We make survey instruments and sell them through dealers, who also service them. Their customers want an uncrewed survey boat for depth and current work on rivers, reservoirs and harbours, so that the crew can stay on the bank.

1. Volume is 150 boats a year. Works cost is to stay under €9,000 without payload and receiver, with €80,000 for all tooling.
2. It must lie in a van bay of 1.85 x 0.80 m. Two people carry it, so aim for 44.5 kg with batteries and a 2.5 kg sounder, and allow 300 N of lift at each end.
3. It carries up to 15 kg of payload, looking straight down, which lifts out without tools. Our sounder is 164 mm across and 236 mm long, with four M6 threads on a 100 mm circle in its top.
4. It surveys for 8 hours at 1.5 m/s on two of our packs (33.6 V, 40 Ah, 320 x 105 x 130 mm, 7 kg each). The drive may take 2.4 kW.
5. It must reach 4 m/s to get home against a current, hold a line at low speed, stop and back away.
6. It works in 0.3 m of water, over weed.
7. The satellite receiver has a 5/8-11 UNC socket, needs open sky, and gets pushed sideways with 100 N. Two 600 mm antennas have N plugs.
8. The pilot needs a camera view all round. An obstacle radar of 100 x 64 x 22 mm looks ahead.
9. Expect salt water, sun, quay walls and a 600 N snatch on a tow line. It must stay afloat with its battery space flooded.
10. A gloved hand on deck must be able to stop the drive.
11. Dealers change wearing parts, motors and electronics with hand tools, without cutting a bond.
12. We machine, fold sheet, weld and assemble. Regular suppliers cover laminates, castings, forgings, rubber, plastics forming and moulding, powder printing, extrusions, coatings and circuit boards.

The designer's answer:

**Loads that size the boat**

Two packs hold 2 x 29.6 V x 40 Ah = 2.37 kWh. Eight hours leave 296 W on average, electronics included, so the hull must run easily at 1.5 m/s. The structure sees 300 N of lift at each end, a 600 N tow, 100 N on the receiver, 150 N of payload and the full thrust, ahead and astern.

**One centre body, two thin side bodies**

The sounder needs a 177 mm well in deep, quiet water. A catamaran would hang it from the bridge between the hulls, or need a fat hull, and would probably need two drives. A plain narrow hull rolls, and the sounder's beam rolls with it. I choose a flat-bottomed centre body, 228 mm wide between its lower corners, with a tunnel and a slim side body on each side. The boat is 1,650 mm long and 700 mm wide over buckets and fender.

The payload hangs from a 22 mm thick acetal lid, held by four thumb screws and sealed by an O-ring. The sounder's face stands 8 mm below the keel, clear of the well's edge, so it is also the first thing to touch bottom.

**A jet, because of weed and 0.3 m of water**

An open propeller is cheaper and better at 1.5 m/s, but it hangs below the keel and winds up weed. Two jets could steer by thrust alone, at the price of a second motor, duct and seal set. One jet wins on cost.

The pump passes 19.6 L/s through a 44 mm exit. That is 12.9 m/s, and 19.6 x 12.9 = 253 N. At an assumed 85 % efficiency it takes 1.92 kW, or 2.45 N m at 7,500 rpm. The motor is rated at 2.5 N m and 3.5 at its peak, and the jaw coupling at 5. The motor's margin is thin, so it is water-cooled and the controller watches its temperature.

The duct is a sand casting in A356: a pattern suits 150 a year, and metal holds the shaft's line. Pump face, sole and bearing pad are milled. Twelve screws and a bed of elastic adhesive hold it to the hull, and a zinc anode protects it. The impeller is milled aluminium, with blades that don't overlap, so each side can be cut from its own end. It runs in an acetal wear ring with 0.3 mm of clearance.

Thrust pushes the shaft forward. It passes through two 6000 bearings and a circlip into the bearing housing, then through the motor bell's four M5 screws into the duct.

**Steering and backing away**

A ball nozzle swings 25° each way on an upright stock and a lower pivot. Its side force is 253 x sin 25° = 107 N. Even if all of that acted at the outlet, 34 mm from the axis, the servo would need 3.6 N m, against 4.5 at stall. Normally the jet passes close to the axis and the load is far smaller.

Reversing the pump would give little thrust and draw debris in from astern. Instead, two buckets swing down behind the nozzle and throw the water outward and forward. Each carries 185 N, so the net pull astern is 2 x 185 - 253 = about 120 N. With 110 mm of arm, each 12 mm spindle bends to 20 N m / 167 mm³ = about 120 MPa. With 13 N m of twist that makes about 140, and about 150 in the 9.6 mm O-ring groove, where a third of the bending is left, against 205 MPa yield for 316.

One servo drives both through equal gears. I estimate 26 N m at full throttle, friction included; the servo gives 30, and 36 at its limit. Raised, the buckets stand 12 mm under the stern bar, so the torque limit drops to 3 N m near there to spare fingers. Sintered PA12 suits the curved cups without a mould.

**Shells at 150 a year**

Laminate would be lighter, but four shells a boat means many hours of lay-up. Injection tools for a 1.6 m hull would swallow the tooling money. Vacuum-formed ABS needs only simple tools and a router. The side keels are therefore no deeper than they are wide, and a plug carries the 8.5 mm sheet into them. I aim at 4.5 mm of hull and 3 mm of deck.

The deck's skirt laps the hull by 32 mm on 1.5 mm of adhesive, which takes up the wall's scatter. A polyurethane foam fender covers the joint, except for a gap across the stern. Two bulkheads close off the bow, which holds foam blocks as well.

Many small shaped parts are sintered nylon. The bow recess, camera cradle and electronics cases are moulded. Trays, plates and brackets are cut and folded sheet.

**A hatch that carries the receiver**

The receiver stands on an 18 mm mast, 39 mm forward of the sounder's axis, so a turn hardly shifts one against the other. Their difference in height still has to be corrected for pitch and roll. A 100 N push 176 mm above the foot gives 17.6 N m, or 125 MPa at the mast's relieved root, and 150 if the push comes at the receiver's top; 6061-T6 yields near 275. Tightening the mast adds to this, so its torque has to be set.

Formed sheet alone would bow off the gasket. The gasket's 8 mm width over about 1.9 m at 20 kPa lifts with 300 N. A flat aluminium frame with four square tubes stiffens the hatch, and a folded frame holds up the deck's edge. Two hinges and two turn latches share the load.

**Seeing all round**

The camera sits in a clear dome ahead of the hatch. A slip ring allows endless pan. Tilting 0.15 kg that is 10 mm out of balance takes 0.015 N m, and the motor gives 0.03. Bringing a head of about 5 kg cm² to 100° a second in 0.1 s takes about 0.01 N m, against the pan motor's 0.08. Dome and camera lift off with one cover. The radar looks out of a recess in the bow, under a visor.

**Power, hoses and the stop button**

Each pack plugs into a combiner; a contactor feeds the 120 A speed controller. The stop button opens the contactor and cuts both servos, but leaves radios and camera alive. One box makes the 12 V supplies and another holds the controls, and plugs of different voltage have different pole counts. Leads to the hatch and camera cover have loops. Cooling water comes from behind the impeller and runs through controller and motor.

**Assembly, and what a dealer can reach**

Bulkheads, saddles, steering frame, duct and well go into the open hull. Shaft, motor, buckets and their servo follow, then the fitted-out deck, then the fender. The electronics shelves go in after that, through the hatchway: their aft ends slide under keepers, so only the forward screws need reaching once the battery tray is out. The steering servo lies under the stern plate. With the motor out and nozzle, stator and impeller off, the shaft draws out astern; the seals and bearings come out inboard as one cartridge.

**Check against the brief**

- Cost: not costed. Formed shells, one jet, sintered nylon and cut sheet serve it. Parts and tools have to be priced against €9,000 and €80,000 before release.
- Van bay: met, 1,650 x 700 mm in 1,850 x 800.
- Mass: missed. I estimate 51 kg against 44.5. Thick ABS is the main reason. With the packs out it is 37 kg. What laminated shells would save, and at what price, has to be worked out; would the buyer pay for them, or accept 51 kg with the packs carried separately?
- Lift: to be tested. The stern bar itself sees only 300 N x 435 mm / 4 / 269 mm³ = 121 MPa, against 205, but the bonded blocks behind its brackets and the nose grip need a trial. The stern's share of the boat's 500 N has to be worked out from the centre of gravity. A 15 kg payload should go in at the water's edge.
- Payload and sounder: the mount meets both, with 164 mm in a 177 mm well, four M6 screws on 100 mm, and 150 N on the lid's 8 mm flange, 0.03 MPa in shear. Trim and freeboard with 15 kg are to be tested.
- 8 hours at 1.5 m/s: to be tested, within 296 W.
- Drive power: to be tested. Steady full throttle should take 75 A x 29.6 V = 2.2 kW, but that is less than a tenth under the limit and rests on the assumed 85 %. Short peaks at 3.5 N m would go above 2.4 kW, so the speed controller caps its input there. That slows the pump's run-up a little, and costs top thrust if the pump is less efficient than assumed.
- 4 m/s: to be tested. About 19.6 x (12.9 - 4) = 174 N is left at that speed.
- Line-holding, stopping and backing: to be tested.
- 0.3 m of water and weed: to be tested. The sounder is the lowest point.
- Receiver and antennas: the interfaces are met, by a 5/8-11 UNC stud and N sockets, and the mast carries the push; the hatch under it is to be tested, and so is reception, as whip and antennas stand taller than the receiver.
- Camera and radar: the radar's place is met, facing ahead in its open recess. The view all round is missed in part: the mast hides 18 / 515 = 2° astern, each antenna about 1°, and the deck hides the water close to the boat. Does the buyer accept that, or want a second camera at the stern?
- Tow: pulled straight ahead, the M8 bolt sees 600 / 36.6 = 16 MPa; sideways pulls, the nose and its bonds are to be tested.
- Salt, sun, quay walls and flooding: to be tested.
- Stop control: met. The 30 mm mushroom button stands 15 mm above open deck, 47 mm clear of the antenna, and its contactor is rated for 100 A against a peak of 85.
- Dealer service: missed in part. Shaft, seals, drive motor, shelves and steering servo come out with hand tools. Glue would lock in the hatch gasket, the side lights and the leak sensor, so the gasket is pressed into a groove in its coaming, two screws hold each light down on a foam gasket, and the sensor is pushed down into a clip. The camera and its slip ring are bonded, so dealers stock a complete head, which unscrews from its cover. The shaft's tail bush is changed with its stator, and the bonded seal sleeve with the shaft. The buckets' servo goes in before the deck, and the radar's screws lie behind its recess; the way out for both is to be tried. The fender and the bronze tubes round stock and bucket spindles are bonded to the boat. They must be held by screws, clips or a groove instead of glue, which means more places to seal.

Two more weak spots remain. The first hull must be cut up to measure its wall. The hatch gasket is set to 36 % squeeze, but I expect only about 20 % after give and creep. As it isn't glued, its underside depends on that squeeze too. A crept gasket has to be hosed before release; if it leaks, it must be made thicker.

The model that follows has no laminated shells, no second camera and no unglued fixings for fender and bronze tubes. To do next:

1. Work out what laminated shells save and cost, then get the buyer's answer on mass. Release waits for it, because the shells' tools depend on it.
2. Draw the unglued fixings for fender and bronze tubes, and try the nose grip's lift with them. Release waits for this too.
3. Measure the controller's input at full throttle on the first boat, with the cap set; this doesn't delay release.
4. Price parts and tools, hose a crept hatch gasket, and get the buyer's answer on the camera's view. Release waits for all three.

design.py (build123d, millimetres) builds the pieces and their assembly, and ends with product, the parts list, where each made piece names the folder of its shop programs. Part 1 of 6:

FILE: design.py
import math
from bisect import bisect
from functools import cache

from build123d import *

# x runs forward from the transom, y to port, z up from the sonar's face.

# ---- Shells ----
KEEL = 8
HULL_WALL, DECK_WALL, COWL_WALL = 4.5, 3, 2
HULL_SHEET, PLUG_GAP = 8.5, 6  # the hull's sheet is blown to a bubble and carried into the keels by a plug, this far inside the tool; the side keels keep 3.9 of wall
BOND = 0.15  # glue line under fittings, and under what merely stands in the hull
LAP = 1.5  # of polyurethane adhesive, wherever a fit meets the free inner face of a formed shell; it takes up the wall's scatter
DRAFT = 1.2  # of transom, lap and jet recess
LEAN = math.tan(math.radians(DRAFT))
SKIRT_FOOT, HULL_TOP = 184, 216  # the deck's skirt laps the hull between these
FENDER_LOW, FENDER_TOP = 172, 220
DECK_AFT = -DECK_WALL - LAP  # the skirt's face at the stern
STEM, BOW_RAKE = 1538, 27  # the deck's foot ends in a vee, swept back by this angle
# x, half breadth of the deck's foot, inward lean of the deck's side
FOOT = [(-40, 315, 6.5), (680, 315, 8.5), (886, 306, 9), (1034, 287, 9.5), (1183, 253, 10.5), (1331, 208, 19), (1457, 161.5, 25), (1560, 117.5, 25)]
PARALLEL = 680  # aft of here the hull has one section
# x, keel z, bilge y z, tunnel's inner shoulder y z, outer shoulder y z, side keel y z, chine y z. A side keel is nowhere deeper than it is wide
HULL_LINES = [
    (-40, 8, 114, 8, 136, 122, 230, 122, 266, 38, 291, 51),
    (745, 8, 114, 8, 136, 122, 230, 122, 266, 38, 291, 51),
    (800, 8, 113, 11, 135, 122, 229, 122, 265, 38, 289, 51),
    (889, 8, 110, 18, 133, 123, 227, 123, 262, 43, 285, 55),
    (1018, 8, 99, 33, 122, 127, 219, 127, 251, 72, 274, 82),
    (1147, 8, 81, 59, 104, 132, 200, 133, 226, 108, 249, 114),
    (1276, 9, 59, 88, 82, 141, 164, 145, 192, 138, 215, 141),
    (1341, 11, 48, 101, 70, 146, 143, 152, 172, 150, 195, 152),
    (1406, 16, 38, 114, 60, 152, 121, 159, 150, 160, 173, 162),
    (1444, 30, 32, 123, 54, 156, 108, 163, 136, 164, 159, 165),
    (1470, 59, 29, 132, 50, 159, 99, 165, 126, 166, 149, 167),
    (1502, 110, 27, 148, 47, 165, 87, 167, 113, 167, 136, 167),
    (1556, 206, 26, 190, 45, 184, 70, 172, 91, 167, 114, 167),
]
HULL_STATIONS = [PARALLEL, 700, 722, 745, 770, 800, 840, 885, *range(940, 1200, 65), 1200, 1260, 1312, 1354, 1386, 1411, 1431, 1449, 1466, 1484, 1502, 1520, 1538, 1556]
KEEL_FLAT, CHINE_EASE = 10, 9.4  # half width of each keel, and how far a chine is rounded back
RECESS_X, RECESS_Y, RECESS_Z = 84, 93, 138  # the jet's recess in the transom
TRANSOM = Plane((0, 0, HULL_TOP), z_dir=(-1, 0, -LEAN))
RECESS_WALL = Plane((RECESS_X, 0, RECESS_Z), z_dir=(-1, 0, -LEAN))
EDGE_R = 7.5  # round the transom

# The deck's top is one plane from the stern to the cowl; hatch, hinges and latches lie in it.
DECK_SLOPE = 3.4
HATCH_AFT, HATCH_FORE, HATCH_Z = 247, 787, 319.5
DECK_PLANE = Location((HATCH_AFT, 0, HATCH_Z), (0, -DECK_SLOPE, 0))
HATCH_SINK, HATCH_RAMP = 7.2, 15  # the hatch's bay is sunk by this much at the sheer, over this length
GUTTER, GUTTER_FOOT = 7.8, 13  # round the coaming it is deeper by this much, this far inside the hatch's ends, and drains to both sides


def deck_z(x):
    return HATCH_Z + (x - HATCH_AFT) * math.tan(math.radians(DECK_SLOPE))


# x, height of the top, its half breadth, fall of the chamfer strip outside it, height of the skirt's knuckle
ROOF = [*((x, deck_z(x), y, fall, FENDER_TOP) for x, y, fall in ((-40, 262, 0.46), (247, 262, 0.5), (787, 256, 0.5), (845, 254, 0.46), (860, 254, 0.45))),
        (905, 354.5, 252, 0.38, 220), (950, 353.7, 250, 0.32, 220),
        *((x, 352.5 - 4 * (x - 1000) / 165, 246 - 34 * (x - 1000) / 165, 0.3, FENDER_TOP) for x in (990, 1000, 1165, 1175)),
        (1257, 336, 182, 0.3, 220), (1330, 318, 146, 0.3, 220), (1395, 297, 104, 0.3, 220), (1428, 291, 70, 0.3, 220),
        (1470, 262, 30, 0.3, 214), (1502, 239, 16, 0.3, 190), (1556, 208, 12, 0.3, 164)]
ARCH_STATIONS = [*range(802, 874, 8), *range(874, 1030, 12), 1030, 1048, 1070, *range(1094, 1360, 28), 1368, 1386, 1402, 1417, 1432]
BOW_STATIONS = [1452, 1474, 1500, 1528, 1556]
STERN_LEAN, FACET_SLOPE = 17, 43.5  # of the deck's transom from upright, and of the bow's facets from level
RAMP_Y, RAMP_Z, RAMP_SLOPE = 124, 236, 24  # the stern recess: half width, and its floor at x = 0
ANTENNA_X, ANTENNA_Y, ANTENNA_Z = 55, 234, 302
# The arch under the cowl, with an S-shaped step behind it: x, rise of its crown and of its edge, half width of its edge and of its foot
ARCH = [(790, 0, 0, 20, 50), (802, 0, 0, 20, 54), (820, 6.5, 6.5, 26, 80), (842, 16.5, 16, 46, 114), (862, 19.5, 16, 92, 141), (889, 25, 16, 130, 165), (931, 32, 16, 160, 190),
        (954, 35.5, 14.5, 176, 204), (982, 38.5, 10, 201, 226), (1012, 40.5, 6, 219, 234), (1094, 42, 5, 206, 218), (1170, 39, 5, 190, 202), (1257, 40, 5, 162, 173),
        (1293, 38, 5, 146, 156), (1341, 29, 5, 120, 131), (1394, 13, 3, 86, 96), (1432, 0, 0, 48, 58), (1470, 0, 0, 18, 24), (1502, 0, 0, 9, 12), (1556, 0, 0, 7, 9)]
# x, rise above the deck's plane, half width of the top and of the foot of the hatch's hump
MAST_X, MAST_Z = 579, 355
HUMP = [(200, 0, 30, 70), (290, 0, 30, 70), (335, 4, 55, 115), (400, 14, 80, 140), (460, 21, 95, 146), *((x, MAST_Z - deck_z(x), 97, 146) for x in (500, 520, 630, 645)),
        (695, 5.5, 70, 130), (745, 0, 40, 100), (830, 0, 40, 100)]

# Ways in which a piece's own z may point
UP, DOWN, FORE, AFT, PORT, STARBOARD = Rot(0, 0, 0), Rot(180, 0, 0), Rot(0, 90, 0), Rot(0, -90, 0), Rot(-90, 0, 0), Rot(90, 0, 0)
FORE_UP, AFT_UP = Plane.YZ.location, Rot(0, 0, 180) * Plane.YZ.location  # with its y upright
ON = (Align.CENTER, Align.CENTER, Align.MIN)
UNDER = (Align.CENTER, Align.CENTER, Align.MAX)
SIDES = (1, -1)

# ---- Covers and fittings on deck ----
NOSE, HALF_BEAM, FENDER_AFT, FENDER_R = 1591, 350, -36, 15
FENDER_BOW = [(PARALLEL, HALF_BEAM), (886, 343), (1034, 325), (1183, 294), (1331, 247), (1479, 173), (1553, 110), (NOSE, 58)]
NOTCH_XS, NOTCH = (245, 1140), (80, 4)  # length and height of the finger notches under the fender
GRIP_X, GRIP_SIZE, GRIP_Z, TOW_HOLE, TOW_WALL = 1558, (126, 22), (FENDER_LOW + FENDER_TOP) / 2, 14, 2.5
CORE_SKIN, CORE_HIGH, CORE_SIZE, CORE_PAD = 4, 34, (152, 56), 24  # the core in the fender's nose
TOW_FROM, TOW_LENGTH, TOW_BOLT, STEM_BLOCK = GRIP_X - GRIP_SIZE[1] / 2 - CORE_SKIN, 37, 80, (1500, 90, 28)  # the block's aft face, width and height
COWL_AFT, COWL_TIP = 845, 1388
DOME_X, DOME_Z, DOME_R, DOME_FOOT, DOME_FLANGE = 1094, 393, 75, 378, 82
OVAL_R, OVAL_AFT, OVAL_PLAY = 107, 967, 0.4  # the oval cover's ends are centred at OVAL_AFT and on the dome
OVAL_WALL, OVAL_RIB, OVAL_STOP = 3, (7, 15), 6  # its rim, the rib inside that, and the bosses round its screws
OVAL_RIB_END = 26  # the rib ends square this far aft of the dome's centre, before the cradle's room thins it
OVAL_LEDGE, OVAL_OPENING, OVAL_LAP, OVAL_FRAME = 14, 1.5, 12, (10, 3)  # from its edge: the ledge, the deck's opening and the frame's lap; depths of ledge and lap
OVAL_TAPE, OVAL_SEAL = (12, 5), 3.3  # the foam tape, free and squeezed
OVAL_TOP = -COWL_WALL - BOND  # measured inward from the deck's skin: flush with the cowl
OVAL_SEAT = OVAL_TOP + OVAL_WALL + OVAL_SEAL
OVAL_SCREWS = [(OVAL_AFT + 100 * math.cos(math.radians(a)), 100 * math.sin(math.radians(a))) for a in (90, 150, 210, 270)] + \
              [(DOME_X + 100 * math.cos(math.radians(a)), 100 * math.sin(math.radians(a))) for a in (-90, -30, 30, 90)]
SCOOP_AFT, SCOOP_FLOOR, SCOOP_WALL, SCOOP_DRAFT = 1266, 291, 4, 0.6  # the bow recess
SCOOP_SIDES, SCOOP_NOSE = ((SCOOP_AFT, 58), (1394, 90)), 1423
SCOOP_UNDER = SCOOP_FLOOR - SCOOP_WALL
PORT_X, PORT_D, PORT_BOLTS, PORT_SINK = 1358, 110, 100, 1  # the round cover in it
VISOR_AFT, VISOR_FORE, VISOR_Z = 1208, 1293, 381
VISOR_SCREWS = [(x, side * y) for x, y in ((1219, 56), (1272, 79)) for side in (1, -1)]
RADAR, RADAR_Z, RADAR_HOLES = (22, 100, 64), 326, (80, 44)
RAMP = Location((0, 0, RAMP_Z), (0, -RAMP_SLOPE, 0))
STERN_PLATE, STERN_PLATE_AT, STERN_LEDGE = (163, 236, 2), 90.5, 18
FOAM_FREE, FOAM_SEAL = 2, 1.45  # flat gaskets of closed-cell foam, free and squeezed
STERN_SCREWS = [(u, v) for u in (-74, 74) for v in (-110, -37, 37, 110)] + [(0, -110), (0, 110)]
HATCH_LENGTH = HATCH_FORE - HATCH_AFT
HATCHWAY, HATCHWAY_R, COAMING_WIDTH, COAMING_HIGH = (486, 462), 20, 10, 5
COAMING_LIP = (1.2, 2.5)  # width and height of the two lips that grip the gasket
GASKET_WIDTH, GASKET_FREE = 8, 6  # squeezed by 36 %, less what deck and hatch give
CARLING_SHEET, CARLING_R, CARLING_FLAT, CARLING_DEEP = 3, 4, 24, 30  # the frame under the hatchway's rim
CARLING_FORE, CARLING_BED = 7, 15  # how far it runs past the opening, and the width of its bed
HATCH_FRAME, FRAME_OPENING, FRAME_SHEET = (HATCH_LENGTH - 6, 496), (420, 400, 60), 1.5
RAIL, RAIL_WALL, RAIL_Y, RAIL_LENGTH, BEAM_LENGTH, STAY_AT = 20, 1.5, 212, 468, 340, -20  # the tubes under the hatch, and the hole for its stay
STAY_EYES, STAY_EYE, STAY_BUSH, STAY_Z = [(-114, side * 53) for side in SIDES], 11, 6, 303  # the eyes stand aft of the well's centre; slack, the stays lie at this height
DOUBLER, MAST_PLATE, ANTENNA_PLATE, ANTENNA_PLATE_AT = 3, (100, 130), (64, 70), (8, -20)
HINGE_Y, HINGE_WIDTH, HINGE_THICK, HINGE_AT, HINGE_ENDS, HATCH_OPEN = 182, 22, 6, -3, (-43, 77), 100
HINGE_SCREWS = ((-35, -19), (52, 68))  # along the deck, in the fixed leaf and in the moving one
LATCH_AT, LATCH_Y, LATCH_D, LATCH_THROW, LATCH_THICK, LATCH_LEAD = 565, 190, 48, 8, 5, 2.5
LATCH_STUD, LATCH_POCKET = 22, (9.2, 2.6)  # its length, and the seat of its O-ring
KNEE_PAD, KNEE_WALL, KNEE_FOOT = (52, 40, 8), 3, (290, 326)  # under each latch: its pad, and the heights of its foot on the bulkhead
SPARE_SOCKET, BOSS_D, BOSS_HIGH = (922, -224), 44, 6
LAMP_X, LAMP_WIDTH, LAMP_SCREWS, LAMP_FOOT, LAMP_LED = 1083, 20, (-70, 77), 3.5, 20
BAR_Y, BAR_Z, BAR_D, BAR_AFT, EYE_Z, EYE_D = 217.5, 262, 14, 22, 277, 14
BRACKET_SHEET, BRACKET_Z, BRACKET_FOOT, BRACKET_SCREW_Y, BRACKET_PITCH = 4, 200, 36, 196, 16
FENDER_GAP = 2 * (BAR_Y + BRACKET_SHEET + 0.5)  # the fender is open at the stern, where the brackets stand
SKIRT = Location((DECK_AFT - LEAN * (FENDER_TOP - BRACKET_Z), 0, BRACKET_Z), (0, DRAFT, 0))
SWITCH_PLATE, SWITCH_PLATE_AT = (96, 50, 2), (200, 37)  # on the deck's aft face: to port, and up from the knuckle
MAIN_Y, MAIN_THREAD, MAIN_DEEP = 236, 19, 34  # the main switch in that plate, outboard of the bar's bracket
VENT_Y, VENT_THREAD, VENT_SHANK, VENT_HEAD = 180, 32, 12, (39, 10)  # and the hull's membrane vent, sheltered by the bar
STOP_AT, STOP_THREAD, STOP_DEEP, STOP_PLATE = (110, 185), 22, 40, (102, 86)  # the stop button stands on the open deck, ahead of the port antenna
AFT_FACE = Location((DECK_AFT, 0, FENDER_TOP), (0, STERN_LEAN, 0)) * Plane((0, 0, 0), x_dir=(0, -1, 0), z_dir=(-1, 0, 0)).location
FOOT_SIDE, FOOT_HIGH, FOOT_SLOPE, FOOT_CORNER, FOOT_HOLES = 78, 12, 30, 8, 46  # the mast's foot
MAST_D, MAST_BORE, MAST_THREAD, MAST_SHANK, RECEIVER_Z = 18, 7, 14, 27, 483
STUD_D, STUD_PITCH = 15.875, 25.4 / 11  # 5/8-11 UNC survey thread
ARM_Z, ARM_THICK, ARM_BORE, ARM_CLAMP, WHIP_REACH, WHIP_TOP = 432, 8, MAST_D + 0.04, 15.5, 110, 678
MAST_HIGH = RECEIVER_Z - MAST_Z - FOOT_HIGH
COAX_Z = ARM_Z - 5
N_THREAD, ANTENNA_SLEEVE, ANTENNA_TOP = 15.875, 424, 902  # N-type socket, 5/8-24 UNEF
N_FLANGE, N_FLANGE_THICK, N_HOLES, N_BORE = 25.4, 2, 18.2, 16.25  # its standard square flange
MAST_LEADS = [(3, 1.3, 0), (1.4, -2, 0.8), (1.4, -2, -0.8)]  # diameter and place in the bore: the receiver's supply, its radio lead, the whip's lead
CLIP_WAYS = [(6.5, 0), (3.5, 8)]  # diameter and y of the plugs in the clip under the hatch

# ---- Waterjet; x is the boat's, y and z from the shaft ----
JET_Z = 62
JET = Pos(0, 0, JET_Z)
PUMP_X, PUMP_BORE, PUMP_FLANGE, PUMP_BOLTS, PUMP_EXIT = 86, 70.6, 92, 76, 44
RING_D, RING_FROM, RING_TO = 76, 82, 122
IMPELLER_D, IMPELLER_HUB, IMPELLER_FROM, IMPELLER_TO = 70, 26, 90, 118
BLADES, BLADE_PITCH, BLADE_LENGTH, BLADE_ROOT, VANES = 3, 58, 15, 2.6, 7  # the pitch is the pressure face's
BLADE_EDGE, BLADE_WIDTH = 3, 18  # degrees across a blade at its edges and at its middle
BLADE_NOSE, NOSE_RELIEF = 40, (6, 4)  # the angle at which a leading edge is cut back to a land of 0.8; width and depth of that cut
# At 7,500 rpm and 85 % the cambered blades pass 19.6 L/s for 2.45 N m and 250 N of thrust, and the water leaves them swirling at VANE_ANGLE
VANE_ANGLE, VANE_LENGTH, VANE_THICK = 40, 22, (1.5, 2.2, 2.2, 1.8, 1.2)
IMPELLER_LENGTH = IMPELLER_TO - IMPELLER_FROM
CUTOUT_Y, CUTOUT_FORE, CUTOUT_TOP, CUTOUT_R, CUTOUT_PLAY = 48, 308, 110, 9, 4  # the hull's opening for the duct
CAST_WALL, CASING_WALL, CAST_STOCK, CAST_DRAFT, BEDDING = 5, 8, 2.5, 1.2, 18  # of the duct
LEDGE = KEEL + HULL_WALL + LAP - JET_Z  # the underside of its flange
DUCT_RIBS, DUCT_SCREW_Y = (160, 220, 280, CUTOUT_FORE + BEDDING / 2), CUTOUT_Y + BEDDING / 2
DUCT_SCREWS = [(x, side * y) for x, y in (*((x, DUCT_SCREW_Y) for x in (PUMP_X + 14, *DUCT_RIBS[:3])), (DUCT_RIBS[3], 25)) for side in SIDES]
ANODE, ANODE_X, ANODE_HOLES = (36, 56, 5), 113, 28
# x, roof, floor and corner radius of the intake
INTAKE = [(RING_TO - 1, 35.3, -35.3, 35.2), (140, 34, -43, 33), (160, 29, -64, 30), (185, 16, -82, 26), (215, -4, -86, 21), (250, -28, -86, 16), (292, -55, -86, 12)]
GRILLE_X, GRILLE, GRILLE_HOLES = 220, (162, 92, 4), (120, 81)
PAD_X, HOUSING_AFT, HOUSING_D, HOUSING_FLANGE, BEARING_X = 268, 240, 34, 50, 258
SLEEVE_FROM, SEAL_XS, SEAL_WIDTH, WEEP_X, WEEP_ANGLE = HOUSING_AFT - 2, (HOUSING_AFT + 3, HOUSING_AFT + 9), 4, BEARING_X - 3.5, 25
BELL_D, BELL_FLANGE, BELL_BOLTS, BELL_BORE, MOTOR_X, MOTOR_BOLTS, MOTOR_PILOT = 60, 79, 70, 46, 324, 30, 20
BELL_FLAT, BELL_WINDOW = 31.5, (30, 9, 4)
MOTOR_D, MOTOR_LENGTH, COUPLING_X, KEY_X, KEY_LENGTH = 56, 84, 283, 104, 16
SHAFT_D, SHAFT_AFT, SHAFT_FORE, KEYSEAT, KEYWAY = 14, 66, COUPLING_X + 10, 3.2, 6.4
HUB_KEY, HUB_KEYSEAT, HUB_KEYWAY = 10, 2.2, 5.4  # DIN 6885 keys 3 x 3 in the coupling
# x, length, width and floor of each keyseat; the impeller's is 3 P9, and grips its key
KEYSEATS = {"impeller": (KEY_X, KEY_LENGTH, 2.98, KEYSEAT), "coupling": (COUPLING_X + HUB_KEY, 2 * HUB_KEY, 3, HUB_KEYSEAT)}
TAP_X, TAP_Z, OUTLET, STRAINER = 118, 42.5, (50, -62), range(-15, 16, 5)  # cooling water; the angles of the strainer's holes
DRAIN = Location((40, RECESS_Y - 4 + LEAN * (RECESS_Z - 29), 29), (DRAFT, 0, 0)) * STARBOARD  # in the recess's port wall
NOZZLE_X, NOZZLE_R, NOZZLE_AFT, NOZZLE_FORE, NOZZLE_FLAT, NOZZLE_EXIT, STEER = 20, 45, -14, 30, 44, 48, 25
NOZZLE_SOCKET, NOZZLE_SEAT, NOZZLE_PLAY, TANG, TANG_SLOT = 7.5, 2.5, 0.7, 6, (14, 6.1, 1.6)
NOZZLE_THROAT, FIN_THICK, FIN_ROOT, FIN_LENGTH = (-8, 32), 2, 26, 20  # where the exit's cone begins, and the upright fin in it
RIDE_THICK, RIDE_SCREWS = 3, [(x, y) for x in (57, 72) for y in (-23, 23)]
PIVOT_HIGH = JET_Z - NOZZLE_FLAT - KEEL - RIDE_THICK - 0.1

# ---- Steering and reversing gear ----
SPINDLE_D, TUBE_D, TUBE_LENGTH, TUBE_FLANGE = 12, 15, 28, 14
SPINDLE_FLAT, SPINDLE_END, BUCKET_FLATS = 3.5, 10, 8
GEAR_TEETH, GEAR_MODULE, GEAR_FACE, GEAR_HUB, GEAR_LENGTH, BACKLASH = 23, 1.5, 14, 24, 44, 0.1
GEAR_PIN, GEAR_PIN_AT, GEAR_SEAT, GEAR_KEY, GEAR_KEYWAY = 4, 19, 25, 4, 7.8  # the spindle fills GEAR_SEAT of the bore; DIN 6885 keyway
BUCKET_Y, BUCKET_Z, BUCKET_AFT, BUCKET_SWING = GEAR_TEETH * GEAR_MODULE / 2, 166, -54, 90
BUCKET_TUBE_X = 0.75
GEAR_X, STOCK_TOP = BUCKET_TUBE_X + TUBE_LENGTH + 0.2, RECESS_Z + TUBE_LENGTH + 0.2
COUPLER_LENGTH, SERVO_EARS, SERVO_HOLES = 19, 8, [(x, y) for x in (-14, 34) for y in (-5, 5)]  # standard servo case
BIG_SERVO, BIG_SERVO_AT, BIG_SERVO_HOLES = (78, 43, 100), 19, [(x, y) for x in (-26, 64) for y in (-13, 13)]  # the buckets' servo
STOCK_FOOT, STOCK_SEALS, SPINDLE_SEALS = JET_Z + NOZZLE_FLAT - NOZZLE_SOCKET + NOZZLE_PLAY, (RECESS_Z + 10, RECESS_Z + 20), (17, 24)  # a spindle is grooved inboard, where it is least bent
TANG_TOP, BUCKET_FLAT = STOCK_FOOT + NOZZLE_SOCKET - NOZZLE_SEAT - 0.1, BUCKET_AFT + 32
STEER_SERVO = Pos(NOZZLE_X, 0, STOCK_TOP + COUPLER_LENGTH + 0.5) * Rot(0, 0, 90) * DOWN
BUCKET_SERVO = Pos(GEAR_X + GEAR_LENGTH + 1, BUCKET_Y, BUCKET_Z) * AFT * Rot(0, 0, -90)
CARRIER, CARRIER_SCREWS = (36, 108, 3), [(38, side * 46) for side in SIDES]  # the steering servo's plate
FRAME_WALL, FRAME_CORED = 3.5, (13, 30)  # where the steering frame's pockets begin, and their height
FRAME_BASE, FRAME_TOP = RECESS_Z + HULL_WALL + LAP, STEER_SERVO.position.Z + SERVO_EARS - CARRIER[2]
# z from the pivot, depth and half width of a bucket's cup, whose middle lies CUP_Y out
CUP, CUP_X, CUP_Y = [(-17, 31, 34), (-6, 39, 42), (9, 46, 46), (26, 49, 47), (44, 47, 46), (60, 41, 43), (74, 31, 37)], -10, 110

# ---- Camera ----
TILT_Z, BALL_R, BALL_FLAT = 414, 40, 30
CRADLE_Z, CRADLE_R, CRADLE_RIM, CRADLE_BOLTS, PAN_BOLTS, TILT_BOLTS = 338, 91.5, 4.2, 174, 28, 18
YOKE_Z, CHEEK_Y, CHEEK, TILT_SEAT = 361, 45, 6, 16.03
BALL_POSTS, TILT_PIN_HOLE = [(0, 21), (0, -21)], 5.1
CRADLE_SOCKET = (-54, 31)  # where the camera's lead is plugged in

# ---- Inside the hull ----
FLOOR = KEEL + HULL_WALL + BOND
WELL_X, WELL_BORE, WELL_WALL, WELL_TOP, WELL_RIM, WELL_BOLTS = 540, 177, 4, 250, 224, 204  # the 177 mm moonpool
WELL_SEAT, WELL_SEAT_DEEP, WELL_LEAD = 179, 16, (3, 1.2)  # the bored seat of the lid's O-ring, and its lead-in
HANDLE_Y, HANDLE_PITCH = 58, 104  # on the lid
SONAR_D, SONAR_TOP, SONAR_BOLTS = 164, 236, 100
SONAR_SEAL, SONAR_GROOVE = 118, (4, 2.3)  # mean diameter of the O-ring on the sonar, width and depth of its groove
GUIDE_Y, GUIDE_ZS = 104, (188, 201, 214)  # where cables pass the well
BULKHEAD_X, COLLISION_X, BULKHEAD = 770, 1300, 4
GLAND_Z, GLAND_YS = 262, [37.5 - 30 * k for k in range(5)]
BULKHEAD_VENT, COLLISION_VENT = (85, 295), (110, 280)  # y and z; the bow's two rooms breathe through these, and stay watertight
SHELF_Z, SADDLE_THICK, SADDLE_HOLES, SADDLE_XS = 141, 10, (150, 210), (82, 353, 381, 719)
SADDLE_YS, SADDLE_HIGH, SADDLE_BED = (128, 246), 25, 2.5  # the bed of adhesive takes a tunnel's wall of up to 6.5
TRAY_SHEET = 2
TRAY_Z = SHELF_Z + TRAY_SHEET
PACK, PACK_X, PACK_Y, STRAP_XS = (320, 105, 130), 550, 172.5, (-100, 100)
PACK_STOP = (17, 76, 10)
SHELF, SHELF_X, SHELF_Y = (295, 160), 217.5, 195
PACK_TRAY = (SADDLE_XS[3] - SADDLE_XS[2] + 20, PACK[1] + 2 * TRAY_SHEET + 1, 30)
SHELF_HIGH, KEEPER = 14, (6, 12, 1)  # a shelf's aft end slides under the flanges of two keepers
CASE, CASE_WALL, CASE_EARS, CASE_SCREWS, MOULD_DRAFT = (140, 100, 42), 3.5, 154, (128, 88), 1
BOARD, BOARD_HOLES, BOARD_Z, BOARD_THICK = (112, 76), (104, 68), 11, 1.6
SOCKET_XS, SOCKET_Z = [15 * k - 52.5 for k in range(8)], 29
SOCKET_NUT = (10, 2.5)  # across flats, and high
SOCKET_WALL = CASE_WALL - (2 * SOCKET_Z - SOCKET_NUT[0] - CASE_WALL) * math.tan(math.radians(MOULD_DRAFT))  # what the draft leaves under a nut
POWER_BOX_Z = 160
# x, y and the pitch of the two screws (along x) of what stands on the shelves
PORT_SHELF = {"Speed controller": (190, 157, 112), "Contactor": (205, 232, 62), "Combiner": (304, 160, 68), "Fuse holder": (125, 240, 52)}
STARBOARD_SHELF = {"Control box": (182, -208, CASE_EARS), "Control radio": (310, -160, 62), "Data radio": (310, -235, 62)}
FOAM_SIDE, FOAM_BOW = (220, 150, 140), (130, 140, 60)
LEAK_SENSOR = (330, -80, FLOOR)

# ---- Bought units ----
EAR, STUD_HIGH, COLLAR = 4, 6, 2.7
# length, width and height of each unit on the shelves, and the terminals on its top
UNITS = {"Speed controller": ((100, 50, 35), [(-20, 13), (32, 11), (-38, -12)]), "Contactor": ((45, 45, 50), [(12, -4), (-12, -4), (0, 14)]),
         "Combiner": ((56, 76, 25), [(18, -27), (18, -9), (18, 9), (18, 27), (-18, 27), (-18, 9), (-18, -20)]), "Fuse holder": ((40, 24, 22), [(12, 0), (-12, 0)]),
         "Control radio": ((50, 50, 22), [(-15, 0), (12, 0)]), "Data radio": ((50, 50, 22), [(-15, 0), (12, -10), (12, 10)])}
STUDS = {"Speed controller": 2, "Contactor": 2, "Combiner": 6}  # so many of these carry the jet's current, each under a boot
SIDE_Z, WATER_XS, SIGNAL_X, SENSOR_X, PHASE_XS = 24, (-38, -20), -3, 6, (15, 27, 39)  # on the speed controller's inboard face
JACKET_XS, JACKET_Y, PHASE_X, PHASE_YS, SENSOR_Y, MOTOR_TOP = (22, 60), -18, 77, (0, 8, 16), -8, 42
PLUG_X, PLUG, PLUG_LENGTH, NIPPLE = -138, (36, 24, 22), 32, 13
HEADER_XS, HEADER_Y = [12 * k - 42 for k in range(8)], 23  # the boards' eight headers
# Poles of each kind of M8 connector, and its places: 0 to 7 on the control box, 8 to 15 on the power box, 16 under the camera.
# A plug mates only with its own kind, which has one voltage on the same poles everywhere
CONNECTORS = {"Three-pole": (3, [8]), "Four-pole": (4, [0, 1]), "Five-pole": (5, [2, 4]), "Six-pole": (6, [3, 9, 15]), "M8": (8, [5, 6, 10, 11, 12, 13, 16]), "Twelve-pole": (12, [7, 14])}


def along(rows, x):
    """The row at x, on fair curves that pass through the given rows and never overshoot them."""
    k = min(max(bisect([r[0] for r in rows], x) - 1, 0), len(rows) - 2)

    def rate(j, i):
        j = min(max(j, 0), len(rows) - 2)
        return (rows[j + 1][i] - rows[j][i]) / (rows[j + 1][0] - rows[j][0])

    def slope(j, i):
        p, q = rate(j - 1, i), rate(j, i)
        return 2 * p * q / (p + q) if p * q > 0 else 0

    a, b = rows[k], rows[k + 1]
    h = b[0] - a[0]
    t = (x - a[0]) / h
    return [(1 + 2 * t) * (1 - t) ** 2 * a[i] + t * t * (3 - 2 * t) * b[i] + h * t * (1 - t) * ((1 - t) * slope(k, i) - t * slope(k + 1, i)) for i in range(1, len(a))]


def strakes(port):
    """Both sides of a section from its port corners (y, z, ease): straights, and a parabola round each corner. Points are y + zj."""
    corners = [(-y, z, ease) for y, z, ease in port[::-1]] + port
    points = [complex(y, z) for y, z, _ in corners]
    out, last = [], points[0]
    for before, here, after, (*_, ease) in zip(points, points[1:], points[2:], corners[1:]):
        a, b = (here + (p - here) * min(ease / abs(p - here), 0.47) for p in (before, after))
        out += [[last, a], [a, here, b]]
        last = b
    return [*out, [last, points[-1]]]


def bezier(poles, t):
    while len(poles) > 1:
        poles = [a + (b - a) * t for a, b in zip(poles, poles[1:])]
    return poles[0]


def frame(section, x, inset, lid, flat=False):
    """The wire at station x, inset from the lines square to the skin, and closed at the height lid."""
    edges, ends = [], []
    for poles, aft, fore in zip(section(x), section(x - 0.01), section(x + 0.01)):
        steps = (1, 4, 8, 12)[len(poles) - 2]
        points = []
        for t in (k / steps for k in range(steps + 1)):
            way = bezier(poles, t + 1e-4) - bezier(poles, t - 1e-4)
            inward = 1j * way / abs(way) * (1 if lid > poles[0].imag else -1)
            slope = ((bezier(fore, t) - bezier(aft, t)) / 0.02 / inward).real
            square = math.hypot(1, slope)
            p = bezier(poles, t) + inward * inset * (square if flat else 1 / square)
            points.append(Vector(x if flat else x - inset * slope / square, p.real, p.imag))
        points[0] = ends[-1] if ends else points[0]
        ends += [points[0], points[-1]]
        edges.append(Edge.make_spline(points, parameters=list(range(steps + 1))) if steps > 1 else Edge.make_line(*points))
    rim = [ends[-1], Vector(x, ends[-1].Y, lid), Vector(x, ends[0].Y, lid), ends[0]]
    return Wire(edges + [Edge.make_line(a, b) for a, b in zip(rim, rim[1:])])


def faired(section, stations, inset, lid):
    """The solid lofted through the frames."""
    return Solid.make_loft([frame(section, x, inset, lid, x in (stations[0], stations[-1])) for x in stations])


def facing(origin, outward, inset):
    """The plane through origin that looks outward, moved in by inset."""
    return Plane(origin, z_dir=outward).offset(-inset)


def bow_plane(side, lean, inset):
    rake = math.radians(BOW_RAKE)
    return facing((STEM, 0, FENDER_TOP), (math.cos(rake), side * math.sin(rake), lean), inset)


def ahead(lean, inset):
    """What lies ahead of the bow's vee, whose tip is rounded."""
    with BuildPart() as vee:
        with Locations((1400, 0, 250)):
            Box(500, 800, 400)
        for side in (1, -1):
            split(bisect_by=bow_plane(side, lean, inset), keep=Keep.BOTTOM)
        fillet([e for e in vee.edges() if (e @ 0.5).X > 1500 and abs((e @ 0.5).Y) < 1], 20 - inset)
    return Solid.make_box(300, 700, 240, Plane((1350, -350, 80))).cut(vee.part)


def hull_section(x):
    keel, yb, zb, y1, z1, y2, z2, ys, zs, yc, zc = along(HULL_LINES, x)
    foot, ahead = along(FOOT, x)[0], along(FOOT, x + 1)[0]
    top = foot - (DECK_WALL + LAP) * math.hypot(1, ahead - foot)
    return strakes([(KEEL_FLAT, keel, CHINE_EASE), (yb, zb, CHINE_EASE), (y1, z1, 58), (y2, z2, 58), (ys - KEEL_FLAT, zs, CHINE_EASE), (ys + KEEL_FLAT, zs, CHINE_EASE),
                    (yc, zc, CHINE_EASE), (top - LEAN * (HULL_TOP - SKIRT_FOOT), SKIRT_FOOT, 4), (top + LEAN * 30, HULL_TOP + 30, 0)])


def beyond(plane):
    """A block that fills the outer side of the plane."""
    return Solid.make_box(4000, 4000, 400).moved(plane.location * Pos(-2000, -2000))


def joined(*lofts):
    """Lofts that follow each other along x and meet in like frames, as one solid."""
    seams = [max(v.X for v in loft.vertices()) for loft in lofts[:-1]]
    return Solid(Shell([f for loft in lofts for f in loft.faces() if not any(all(abs(v.X - x) < 0.01 for v in f.vertices()) for x in seams)]))


def hollow(outer, inner, z):
    """The shell between two bodies that both end at the height z, open there."""
    rims = [next(f for f in body.faces() if all(abs(v.Z - z) < 0.01 for v in f.vertices())) for body in (outer, inner)]
    skins = [f for body, rim in zip((outer, inner), rims) for f in body.faces() if not f.is_same(rim)]
    return Solid(Shell([*skins, Face(rims[0].outer_wire(), [rims[1].outer_wire()])]))


def creases(shape, where):
    """The sharp outside edges of a shape whose middles lie where asked."""
    sides = {}
    for face in shape.faces():
        for edge in face.edges():
            if where(edge @ 0.5):
                sides.setdefault(edge, []).append(face.normal_at(edge @ 0.5))
    return [edge for edge, normals in sides.items() if normals[0].get_angle(normals[-1]) > 20]


def hull_block(inset, top):
    """The hull as one solid: a flat-bottomed centre body with a fine stem, two tunnels and two thin side bodies."""
    lid = HULL_TOP + 40
    with BuildPart() as recess:
        with BuildSketch(Plane.XY.offset(RECESS_Z + inset)):
            with Locations((RECESS_X + inset - LEAN * inset, 0)):
                Rectangle(200, 2 * (RECESS_Y - 4 + inset), align=(Align.MAX, Align.CENTER))
        extrude(amount=-200, taper=-DRAFT)
        fillet(recess.edges(), 14 + inset)
    ends = [beyond(TRANSOM.offset(-inset)), beyond(Plane.XY.offset(top)), ahead(-LEAN, inset + DECK_WALL + LAP)]
    return joined(faired(hull_section, (-40, PARALLEL), inset, lid), faired(hull_section, HULL_STATIONS, inset, lid)).cut(recess.part, *ends)


@cache
def hull_body(inset, top=HULL_TOP):
    """The same, rounded at transom and stem."""
    body = hull_block(inset, top)
    return body.fillet(EDGE_R - 0.9 * inset, creases(body, lambda p: p.Z < top - 1))


def topsides(x, sink=0.0, gutter=0.0):
    """Port corners of the deck from the edge of its top down to its skirt."""
    top, inner, fall, knuckle = along(ROOF, x)
    foot, lean = along(FOOT, x)
    lean = math.tan(math.radians(lean))
    sheer = (foot - (top - sink + fall * inner - knuckle) * lean) / (1 - fall * lean)
    return [(inner, top - sink - gutter, 5), (sheer, top - sink - fall * (sheer - inner), 5.5), (foot + LEAN * (FENDER_TOP - knuckle), knuckle, 3), (foot + LEAN * 70, FENDER_TOP - 70, 0)]


def deck_section(x):
    def eased(run):
        return (1 - math.cos(math.pi * min(max(run, 0), 1))) / 2

    inside = min(x - HATCH_AFT, HATCH_FORE - x)
    return strakes(topsides(x, HATCH_SINK * eased(inside / HATCH_RAMP + 0.55), GUTTER * eased(1 + (inside - GUTTER_FOOT) / HATCH_RAMP)))


def stern_section(x):
    """The deck's section with the stern recess and the level seats of the antennas."""
    def blend(a, b):
        return min(a, b) - max(5 - abs(a - b), 0) ** 2 / 20

    ramp, top = RAMP_Z + x * math.tan(math.radians(RAMP_SLOPE)), deck_z(x)
    seat, edge = blend(top, -blend(-ANTENNA_Z, -ramp)), along([(-40, 251), (90, 251), (150, 225), (240, 190)], x)[0]
    return strakes([(RAMP_Y + 4, blend(ramp, top), 9), (RAMP_Y + 24, seat, 8), (edge, seat, 2), *topsides(x)])


def arch(x):
    crown, rise, edge, foot = along(ARCH, x)
    top = along(ROOF, x)[0]
    return [(0.3 * edge, top + crown, 99), (0.72 * edge, top + rise + 0.55 * (crown - rise), 99), (edge, top + rise, 9), (foot, top, 9)]


def fore_section(x):
    return strakes(arch(x) + topsides(x))


def cowl_section(x):
    return strakes(arch(x) + [(along(ARCH, x)[3] + 30, along(ROOF, x)[0], 0)])


def hatch_section(x):
    rise, top, foot = along(HUMP, x)
    inner, z, _ = topsides(x)[0]
    return strakes([(top, z + rise, 24), (foot, z, 22), (inner, z, 5), (inner + 60, z - 60 * along(ROOF, x)[2], 0)])


def spaced(first, last, count):
    return [first + (last - first) * k / (count - 1) for k in range(count)]


@cache
def cowl_body(inset):
    return faired(cowl_section, ARCH_STATIONS, inset, 260)


@cache
def hatch_body(inset):
    return faired(hatch_section, spaced(HATCH_AFT - 30, HATCH_FORE + 30, 30), inset, 260)


@cache
def deck_body(inset, foot=SKIRT_FOOT):
    """The deck as one solid, with the stern recess, the hatch's bay, the cowl's arch and the faceted bow."""
    aft, fore = HATCH_AFT - 0.55 * HATCH_RAMP, HATCH_FORE + 0.55 * HATCH_RAMP
    lines = joined(faired(stern_section, [-40, -10, 20, 40, 60, 80, 100, 120, 135, *range(144, 217, 6), 226, aft - 0.1], inset, 120),
                   faired(deck_section, spaced(aft - 0.1, HATCH_AFT + GUTTER_FOOT, 16), inset, 120),
                   faired(deck_section, spaced(HATCH_AFT + GUTTER_FOOT, HATCH_FORE - GUTTER_FOOT, 14), inset, 120),
                   faired(deck_section, spaced(HATCH_FORE - GUTTER_FOOT, fore + 0.1, 16), inset, 120),
                   faired(fore_section, [fore + 0.1, *ARCH_STATIONS, *BOW_STATIONS], inset, 120))
    with BuildPart() as astern:
        with BuildSketch(Plane.XZ) as profile:
            Polygon((DECK_AFT - LEAN * 120, FENDER_TOP - 120), (DECK_AFT, FENDER_TOP), (DECK_AFT + 120 * math.tan(math.radians(STERN_LEAN)), FENDER_TOP + 120), (-90, 340), (-90, 100), align=None)
            fillet(profile.vertices().sort_by_distance((DECK_AFT, FENDER_TOP))[0], 20)
            offset(amount=inset, kind=Kind.INTERSECTION)
        extrude(amount=400, both=True)
    facets = [bow_plane(side, 1 / math.tan(math.radians(FACET_SLOPE)), inset) for side in (1, -1)]
    body = lines.cut(astern.part, ahead(LEAN, inset), *map(beyond, [*facets, facing((0, 0, foot), (0, 0, -1), 0)]))
    return body.fillet(EDGE_R - 1 - 0.9 * inset, creases(body, lambda p: p.X < 30 and p.Z > foot + 1))


def ring(diameter, count, start=45):
    """Points on a bolt circle."""
    return [(diameter / 2 * math.cos(a), diameter / 2 * math.sin(a)) for a in (math.radians(start + 360 * k / count) for k in range(count))]


def grid(length, width):
    return [(sx * length / 2, sy * width / 2) for sx in SIDES for sy in SIDES]


def across(points, x):
    """Places at (y, z) points in the plane x, looking forward."""
    return [Pos(x, y, z) * FORE for y, z in points]


def about_x(*points):
    """The half section through (x, radius) points."""
    return Face(Wire.make_polygon([(x, r, 0) for x, r in points]))


def about_z(*points):
    """The half section through (z, radius) points."""
    return Face(Wire.make_polygon([(r, 0, z) for z, r in points]))


def bore(diameter, depth, place, point=False):
    """A hole that runs down from the place; with point, it ends in a drill's cone."""
    r = diameter / 2
    return Solid.revolve(about_z((0, 0), (0, r), (-depth, r), (-depth - 0.6 * r * point, 0)), 360, Axis.Z).moved(place)


def through(diameter, place, reach=8):
    """A hole through a shell, square to its skin at the place."""
    return Solid.make_cylinder(diameter / 2, 2 * reach).moved(place * Pos(0, 0, -reach))


def countersunk(place):
    """A hole through a shell for an ISO 10642 M4 screw."""
    return Solid.revolve(about_z((0.5, 0), (0.5, 5), (-2.25, 2.25), (-8, 2.25), (-8, 0)), 360, Axis.Z).moved(place)


def space(xs, half, zs):
    """A block between two stations and two heights."""
    return Solid.make_box(xs[1] - xs[0], 2 * half, zs[1] - zs[0], Plane((xs[0], -half, zs[0])))


def upright(face, low, high):
    return Solid.extrude(face.moved(Pos(0, 0, low)), (0, 0, high - low))


@cache
def on_arch(x, y):
    """The place on the deck's arch, square to its skin."""
    point, normal = cowl_body(0).find_intersection_points(Axis((x, y, 500), (0, 0, -1)))[0]
    return Plane(point, x_dir=Vector(normal.Z, 0, -normal.X), z_dir=normal).location


def on_strip(side):
    """The side light's seat on the chamfer strip."""
    def point(x, out):
        top, inner, fall, _ = along(ROOF, x)
        return Vector(x, side * (inner + out), top - fall * out)

    seat = point(LAMP_X, 13)
    ahead_, outward = point(LAMP_X + 1, 13) - seat, point(LAMP_X, 14) - seat
    return Plane(seat, x_dir=ahead_, z_dir=ahead_.cross(outward) * side).location


def spare_seat():
    x, y = SPARE_SOCKET
    aft, fore = (along(ROOF, x + step)[0] for step in (-BOSS_D / 2, BOSS_D / 2))
    return Location((x, y, (aft + fore) / 2), (0, math.degrees(math.atan2(aft - fore, BOSS_D)), 0))


def bracket_screws():
    return [SKIRT * Pos(0, side * BRACKET_SCREW_Y, end * BRACKET_PITCH / 2) * AFT for side in SIDES for end in SIDES]


def antenna_seats():
    return [*(Pos(ANTENNA_X, side * ANTENNA_Y, ANTENNA_Z) for side in SIDES), spare_seat()]


def n_holes():
    """Diameter and place of the five holes under an antenna socket."""
    return [(N_BORE, Pos()), *((3.4, Pos(x, y)) for x, y in grid(N_HOLES, N_HOLES))]


def stop_seat():
    return Pos(*STOP_AT, ANTENNA_Z)


def switch_plate_holes():
    """Diameter and place on the deck's aft face, for the main switch and for the vent."""
    return [(d + 0.25, AFT_FACE * Pos(-y, SWITCH_PLATE_AT[1])) for d, y in ((MAIN_THREAD, MAIN_Y), (VENT_THREAD, VENT_Y))]


def duct_screws():
    """Countersunk in the hull's bottom and in the recess's wall."""
    z = JET_Z + PUMP_BOLTS / 2
    return [*(Pos(x, y, KEEL) * DOWN for x, y in DUCT_SCREWS), *(Pos(RECESS_X + LEAN * (RECESS_Z - z), side * DUCT_SCREW_Y, z) * AFT for side in SIDES)]


def tow_line(x):
    return Pos(x, 0, GRIP_Z) * FORE


def stern_screws():
    return [RAMP * Pos(STERN_PLATE_AT + u, v) for u, v in STERN_SCREWS]


def lamp_screws():
    return [on_strip(side) * Pos(u, 0) for side in SIDES for u in LAMP_SCREWS]


def hinge_screws(leaf):
    return [Pos(u, side * HINGE_Y) for side in SIDES for u in HINGE_SCREWS[leaf]]


def oval(grown=0.0):
    with BuildSketch() as outline:
        with Locations(((OVAL_AFT + DOME_X) / 2, 0)):
            SlotCenterToCenter(DOME_X - OVAL_AFT, 2 * (OVAL_R + grown))
    return outline.face()


def scoop(grown=0.0):
    """The bow recess in plan."""
    (x0, y0), (x1, y1) = SCOOP_SIDES
    with BuildSketch() as outline:
        with BuildLine():
            Polyline((x1, y1), (x0, y0), (x0, -y0), (x1, -y1))
            ThreePointArc((x1, -y1), (SCOOP_NOSE, 0), (x1, y1))
        make_face()
        fillet(outline.vertices(), 4)
        if grown:
            offset(amount=grown)
    return outline.face()


def deck_openings():
    """Hatchway, stern access, camera opening and bow recess, in plan."""
    slope, ramp = math.cos(math.radians(DECK_SLOPE)), math.cos(math.radians(RAMP_SLOPE))
    with BuildSketch() as openings:
        with Locations(((HATCH_AFT + HATCH_FORE) / 2, 0)):
            RectangleRounded(HATCHWAY[0] * slope, HATCHWAY[1], HATCHWAY_R)
        with Locations((STERN_PLATE_AT * ramp, 0)):
            RectangleRounded((STERN_PLATE[0] - 2 * STERN_LEDGE) * ramp, STERN_PLATE[1] - 2 * STERN_LEDGE, 10)
    return [*openings.faces(), oval(OVAL_OPENING), scoop(SCOOP_WALL + BOND / 2)]


def deck_holes():
    """Diameter and place of each drilled hole in the deck; those through the lap are wide, for the play between the shells."""
    return [*((5, p) for p in [*stern_screws(), *lamp_screws(), *(on_arch(*p) for p in VISOR_SCREWS)]),
            *((6, DECK_PLANE * p) for p in hinge_screws(0)), *((8, p) for p in bracket_screws()), (11, tow_line(STEM - 2)), (STOP_THREAD + 0.25, stop_seat()), *switch_plate_holes(),
            *((6.2, DECK_PLANE * Pos(LATCH_AT, side * LATCH_Y)) for side in SIDES), *((6, on_strip(side) * Pos(LAMP_LED, 0)) for side in SIDES),
            *((d, seat * p) for seat in antenna_seats() for d, p in n_holes())]


def hull_holes():
    return [*((5.5, p * Pos(0, 0, -DECK_WALL - LAP - 0.7)) for p in bracket_screws()), *((TUBE_D + 0.25, Pos(BUCKET_TUBE_X, side * BUCKET_Y, BUCKET_Z) * AFT) for side in SIDES),
            (TUBE_D + 0.25, Pos(NOZZLE_X, 0, RECESS_Z) * DOWN), (6.5, Pos(*OUTLET, RECESS_Z) * DOWN), (16.25, DRAIN), (9, tow_line(STEM - 8))]


def jet_cutout(grown=0.0):
    with BuildSketch() as outline:
        with Locations((CUTOUT_FORE + grown, 0)):
            RectangleRounded(CUTOUT_FORE - RECESS_X + 20, 2 * (CUTOUT_Y + grown), CUTOUT_R + 1 + grown, align=(Align.MAX, Align.CENTER))
    return outline.face()


# ---- Shells and covers ----
def make_hull():
    with BuildPart() as hull:
        add(hollow(hull_body(0), hull_body(HULL_WALL), HULL_TOP))
        add([upright(jet_cutout(), 0, CUTOUT_TOP), through(WELL_BORE, Pos(WELL_X, 0, KEEL)), *(through(*hole) for hole in hull_holes()),
             *(countersunk(p) for p in duct_screws())], mode=Mode.SUBTRACT)
    return hull.part


def make_deck():
    with BuildPart() as deck:
        add(hollow(deck_body(0), deck_body(DECK_WALL), SKIRT_FOOT))
        add([*(upright(face, FENDER_TOP, 420) for face in deck_openings()), *(through(*hole, 5) for hole in deck_holes())], mode=Mode.SUBTRACT)
    return deck.part


def lap_adhesive():
    """The deck is set down on it in a fixture, which holds both shells by their moulded outer faces"""
    with BuildPart() as bead:
        add(deck_body(DECK_WALL) & space((-50, NOSE), HALF_BEAM, (SKIRT_FOOT + 1, HULL_TOP - 0.1)))
        add([hull_body(0), *(through(8, p) for p in bracket_screws()), through(11, tow_line(STEM - 5))], mode=Mode.SUBTRACT)
    return bead.part

def hatch_outline():
    """From sheer to sheer."""
    port = [(x, topsides(x)[1][0] - 1) for x in spaced(HATCH_AFT, HATCH_FORE, 7)]
    with BuildSketch() as outline:
        with BuildLine():
            Spline(port)
            Spline([(x, -y) for x, y in port])
            for x, y in (port[0], port[-1]):
                Line((x, y), (x, -y))
        make_face()
        fillet(outline.vertices(), 4)
    return outline.face()


def hatch_holes():
    return [*((4.5, DECK_PLANE * p) for p in hinge_screws(1)), *((4.5, Pos(MAST_X + x, y, MAST_Z)) for x, y in grid(FOOT_HOLES, FOOT_HOLES)), (MAST_THREAD + 0.5, Pos(MAST_X, 0, MAST_Z))]


def cut_out(body, outer, inner, outline):
    """The part within an outline of the sheet that lies between two insets of a body."""
    return (body(outer) & upright(outline, 265, 420)).cut(body(inner))


def make_hatch():
    with BuildPart() as hatch:
        add(cut_out(hatch_body, 0, DECK_WALL, hatch_outline()))
        add([through(*hole) for hole in hatch_holes()], mode=Mode.SUBTRACT)
    return hatch.part


def hatch_frame_outline():
    with BuildSketch() as outline:
        RectangleRounded(*HATCH_FRAME, HATCHWAY_R)
        RectangleRounded(*FRAME_OPENING, mode=Mode.SUBTRACT)
        with Locations([Pos(-HATCH_LENGTH / 2, 0) * p for p in hinge_screws(1)]):
            Circle(2.25, mode=Mode.SUBTRACT)
    return outline.face()


def make_hatch_frame():
    """Bonded under the hatch with elastic adhesive: a flat face for the gasket, which ties the four tubes to each other, to the hinges and to the edge under the latches"""
    with BuildPart() as frame_:
        extrude(hatch_frame_outline(), amount=FRAME_SHEET)
    return frame_.part


def hatch_adhesive():
    """Lets the hatch grow on its frame in the sun; the hinges' nuts are drawn up when it has cured"""
    return upright(hatch_frame_outline(), 0, LAP)


def hatchway_border(width):
    """A strip along the hatchway's sides and aft edge, about the hatchway's middle."""
    length, across_ = HATCHWAY
    with BuildSketch() as strip:
        with Locations((length / 2 + CARLING_FORE, 0)):
            Rectangle(length + CARLING_FORE + width, across_ + 2 * width, align=(Align.MAX, Align.CENTER))
        with Locations((-length / 2, 0)):
            RectangleRounded(2 * length, across_, HATCHWAY_R, align=(Align.MIN, Align.CENTER), mode=Mode.SUBTRACT)
    return strip.face()


def carling_flanges():
    """Length of each flange, and the middle of its root, with x outward. They end a thickness short of the corners."""
    aft, half, fore = -HATCHWAY[0] / 2 - CARLING_FLAT, HATCHWAY[1] / 2 + CARLING_FLAT, HATCHWAY[0] / 2 + CARLING_FORE
    start = aft + CARLING_SHEET
    return [(2 * (half - CARLING_SHEET), Pos(aft, 0) * Rot(0, 0, 180)), *((fore - start, Pos((start + fore) / 2, side * half) * Rot(0, 0, side * 90)) for side in SIDES)]


def make_carling():
    """Bonded under the hatchway's sides and aft edge, it holds the deck up against the gasket, as the bulkhead does forward; its flanges stand clear of the shelves' way out."""
    t, r = CARLING_SHEET, CARLING_R
    with BuildPart() as carling:
        extrude(hatchway_border(CARLING_FLAT), amount=t, dir=(0, 0, -1))
        for length, place in carling_flanges():
            with BuildSketch(Plane(place * STARBOARD)) as bend:
                Polygon((-t, 0), (-t, -t), (r, -t), (r, -CARLING_DEEP), (r + t, -CARLING_DEEP), (r + t, 0), align=None)
                fillet(bend.vertices().sort_by_distance((r + t, 0))[0], r + t)
                fillet(bend.vertices().sort_by_distance((r, -t))[0], r)
            extrude(amount=length / 2, both=True)
    return carling.part


def carling_bedding():
    return upright(hatchway_border(CARLING_BED), 0, LAP)


def hatchway_band(start, width, high):
    """A band round the hatchway, that far outside its edge."""
    with BuildPart() as band:
        with BuildSketch():
            for out, mode in ((start + width, Mode.ADD), (start, Mode.SUBTRACT)):
                RectangleRounded(HATCHWAY[0] + 2 * out, HATCHWAY[1] + 2 * out, HATCHWAY_R + out, mode=mode)
        extrude(amount=high)
    return band.part


def make_coaming():
    """Lifts the gasket out of the gutter, and grips it in a groove without glue"""
    width, high = COAMING_LIP
    with BuildPart() as coaming:
        add(hatchway_band(0, COAMING_WIDTH, COAMING_HIGH + high))
        add(hatchway_band(width, COAMING_WIDTH - 2 * width, high).moved(Pos(0, 0, COAMING_HIGH)), mode=Mode.SUBTRACT)
    return coaming.part


def hatch_tube(length):
    with BuildPart() as tube:
        with BuildSketch(Plane.YZ):
            RectangleRounded(RAIL, RAIL, RAIL_WALL + 0.5)
            RectangleRounded(RAIL - 2 * RAIL_WALL, RAIL - 2 * RAIL_WALL, 0.5, mode=Mode.SUBTRACT)
        extrude(amount=length / 2, both=True)
    return tube.part


def make_hatch_rail():
    """Holds the hatch's side down on the gasket between hinge and latch; the stay is knotted behind a bush in its hole"""
    with BuildPart() as rail:
        add(hatch_tube(RAIL_LENGTH))
        add(through(STAY_BUSH, Pos(STAY_AT, 0, 0) * PORT, RAIL), mode=Mode.SUBTRACT)
    return rail.part


def make_hatch_beam():
    """Does the same from hinge to hinge and from latch to latch"""
    return hatch_tube(BEAM_LENGTH)


def cowl_outline():
    """Aft it ends on the arch's edge; from the side lights forward it runs down to the arch's foot."""
    port = [(COWL_AFT + 3, 40), *((x, along(ARCH, x)[2] - 5) for x in (864, 889, 931, 958)), (984, along(ARCH, 984)[2]), (1015, along(ARCH, 1015)[2] + 7),
            *((x, along(ARCH, x)[3] + 2) for x in (1060, 1120, 1190, 1257, 1320)), (COWL_TIP, along(ARCH, COWL_TIP)[3] - 4)]
    with BuildSketch() as outline:
        with BuildLine():
            edge = Spline([*((x, -y) for x, y in port[::-1]), (COWL_AFT, 0), *port])
            Line(edge @ 1, edge @ 0)
        make_face()
        add([scoop(), oval(OVAL_PLAY)], mode=Mode.SUBTRACT)
    return outline.face()


def make_cowl():
    """Radio-transparent fairing over the arch; the oval cover lies in it."""
    with BuildPart() as cowl:
        add(cut_out(cowl_body, -COWL_WALL - BOND, -BOND, cowl_outline()))
        add([through(3.4, on_arch(*p)) for p in VISOR_SCREWS], mode=Mode.SUBTRACT)
    return cowl.part
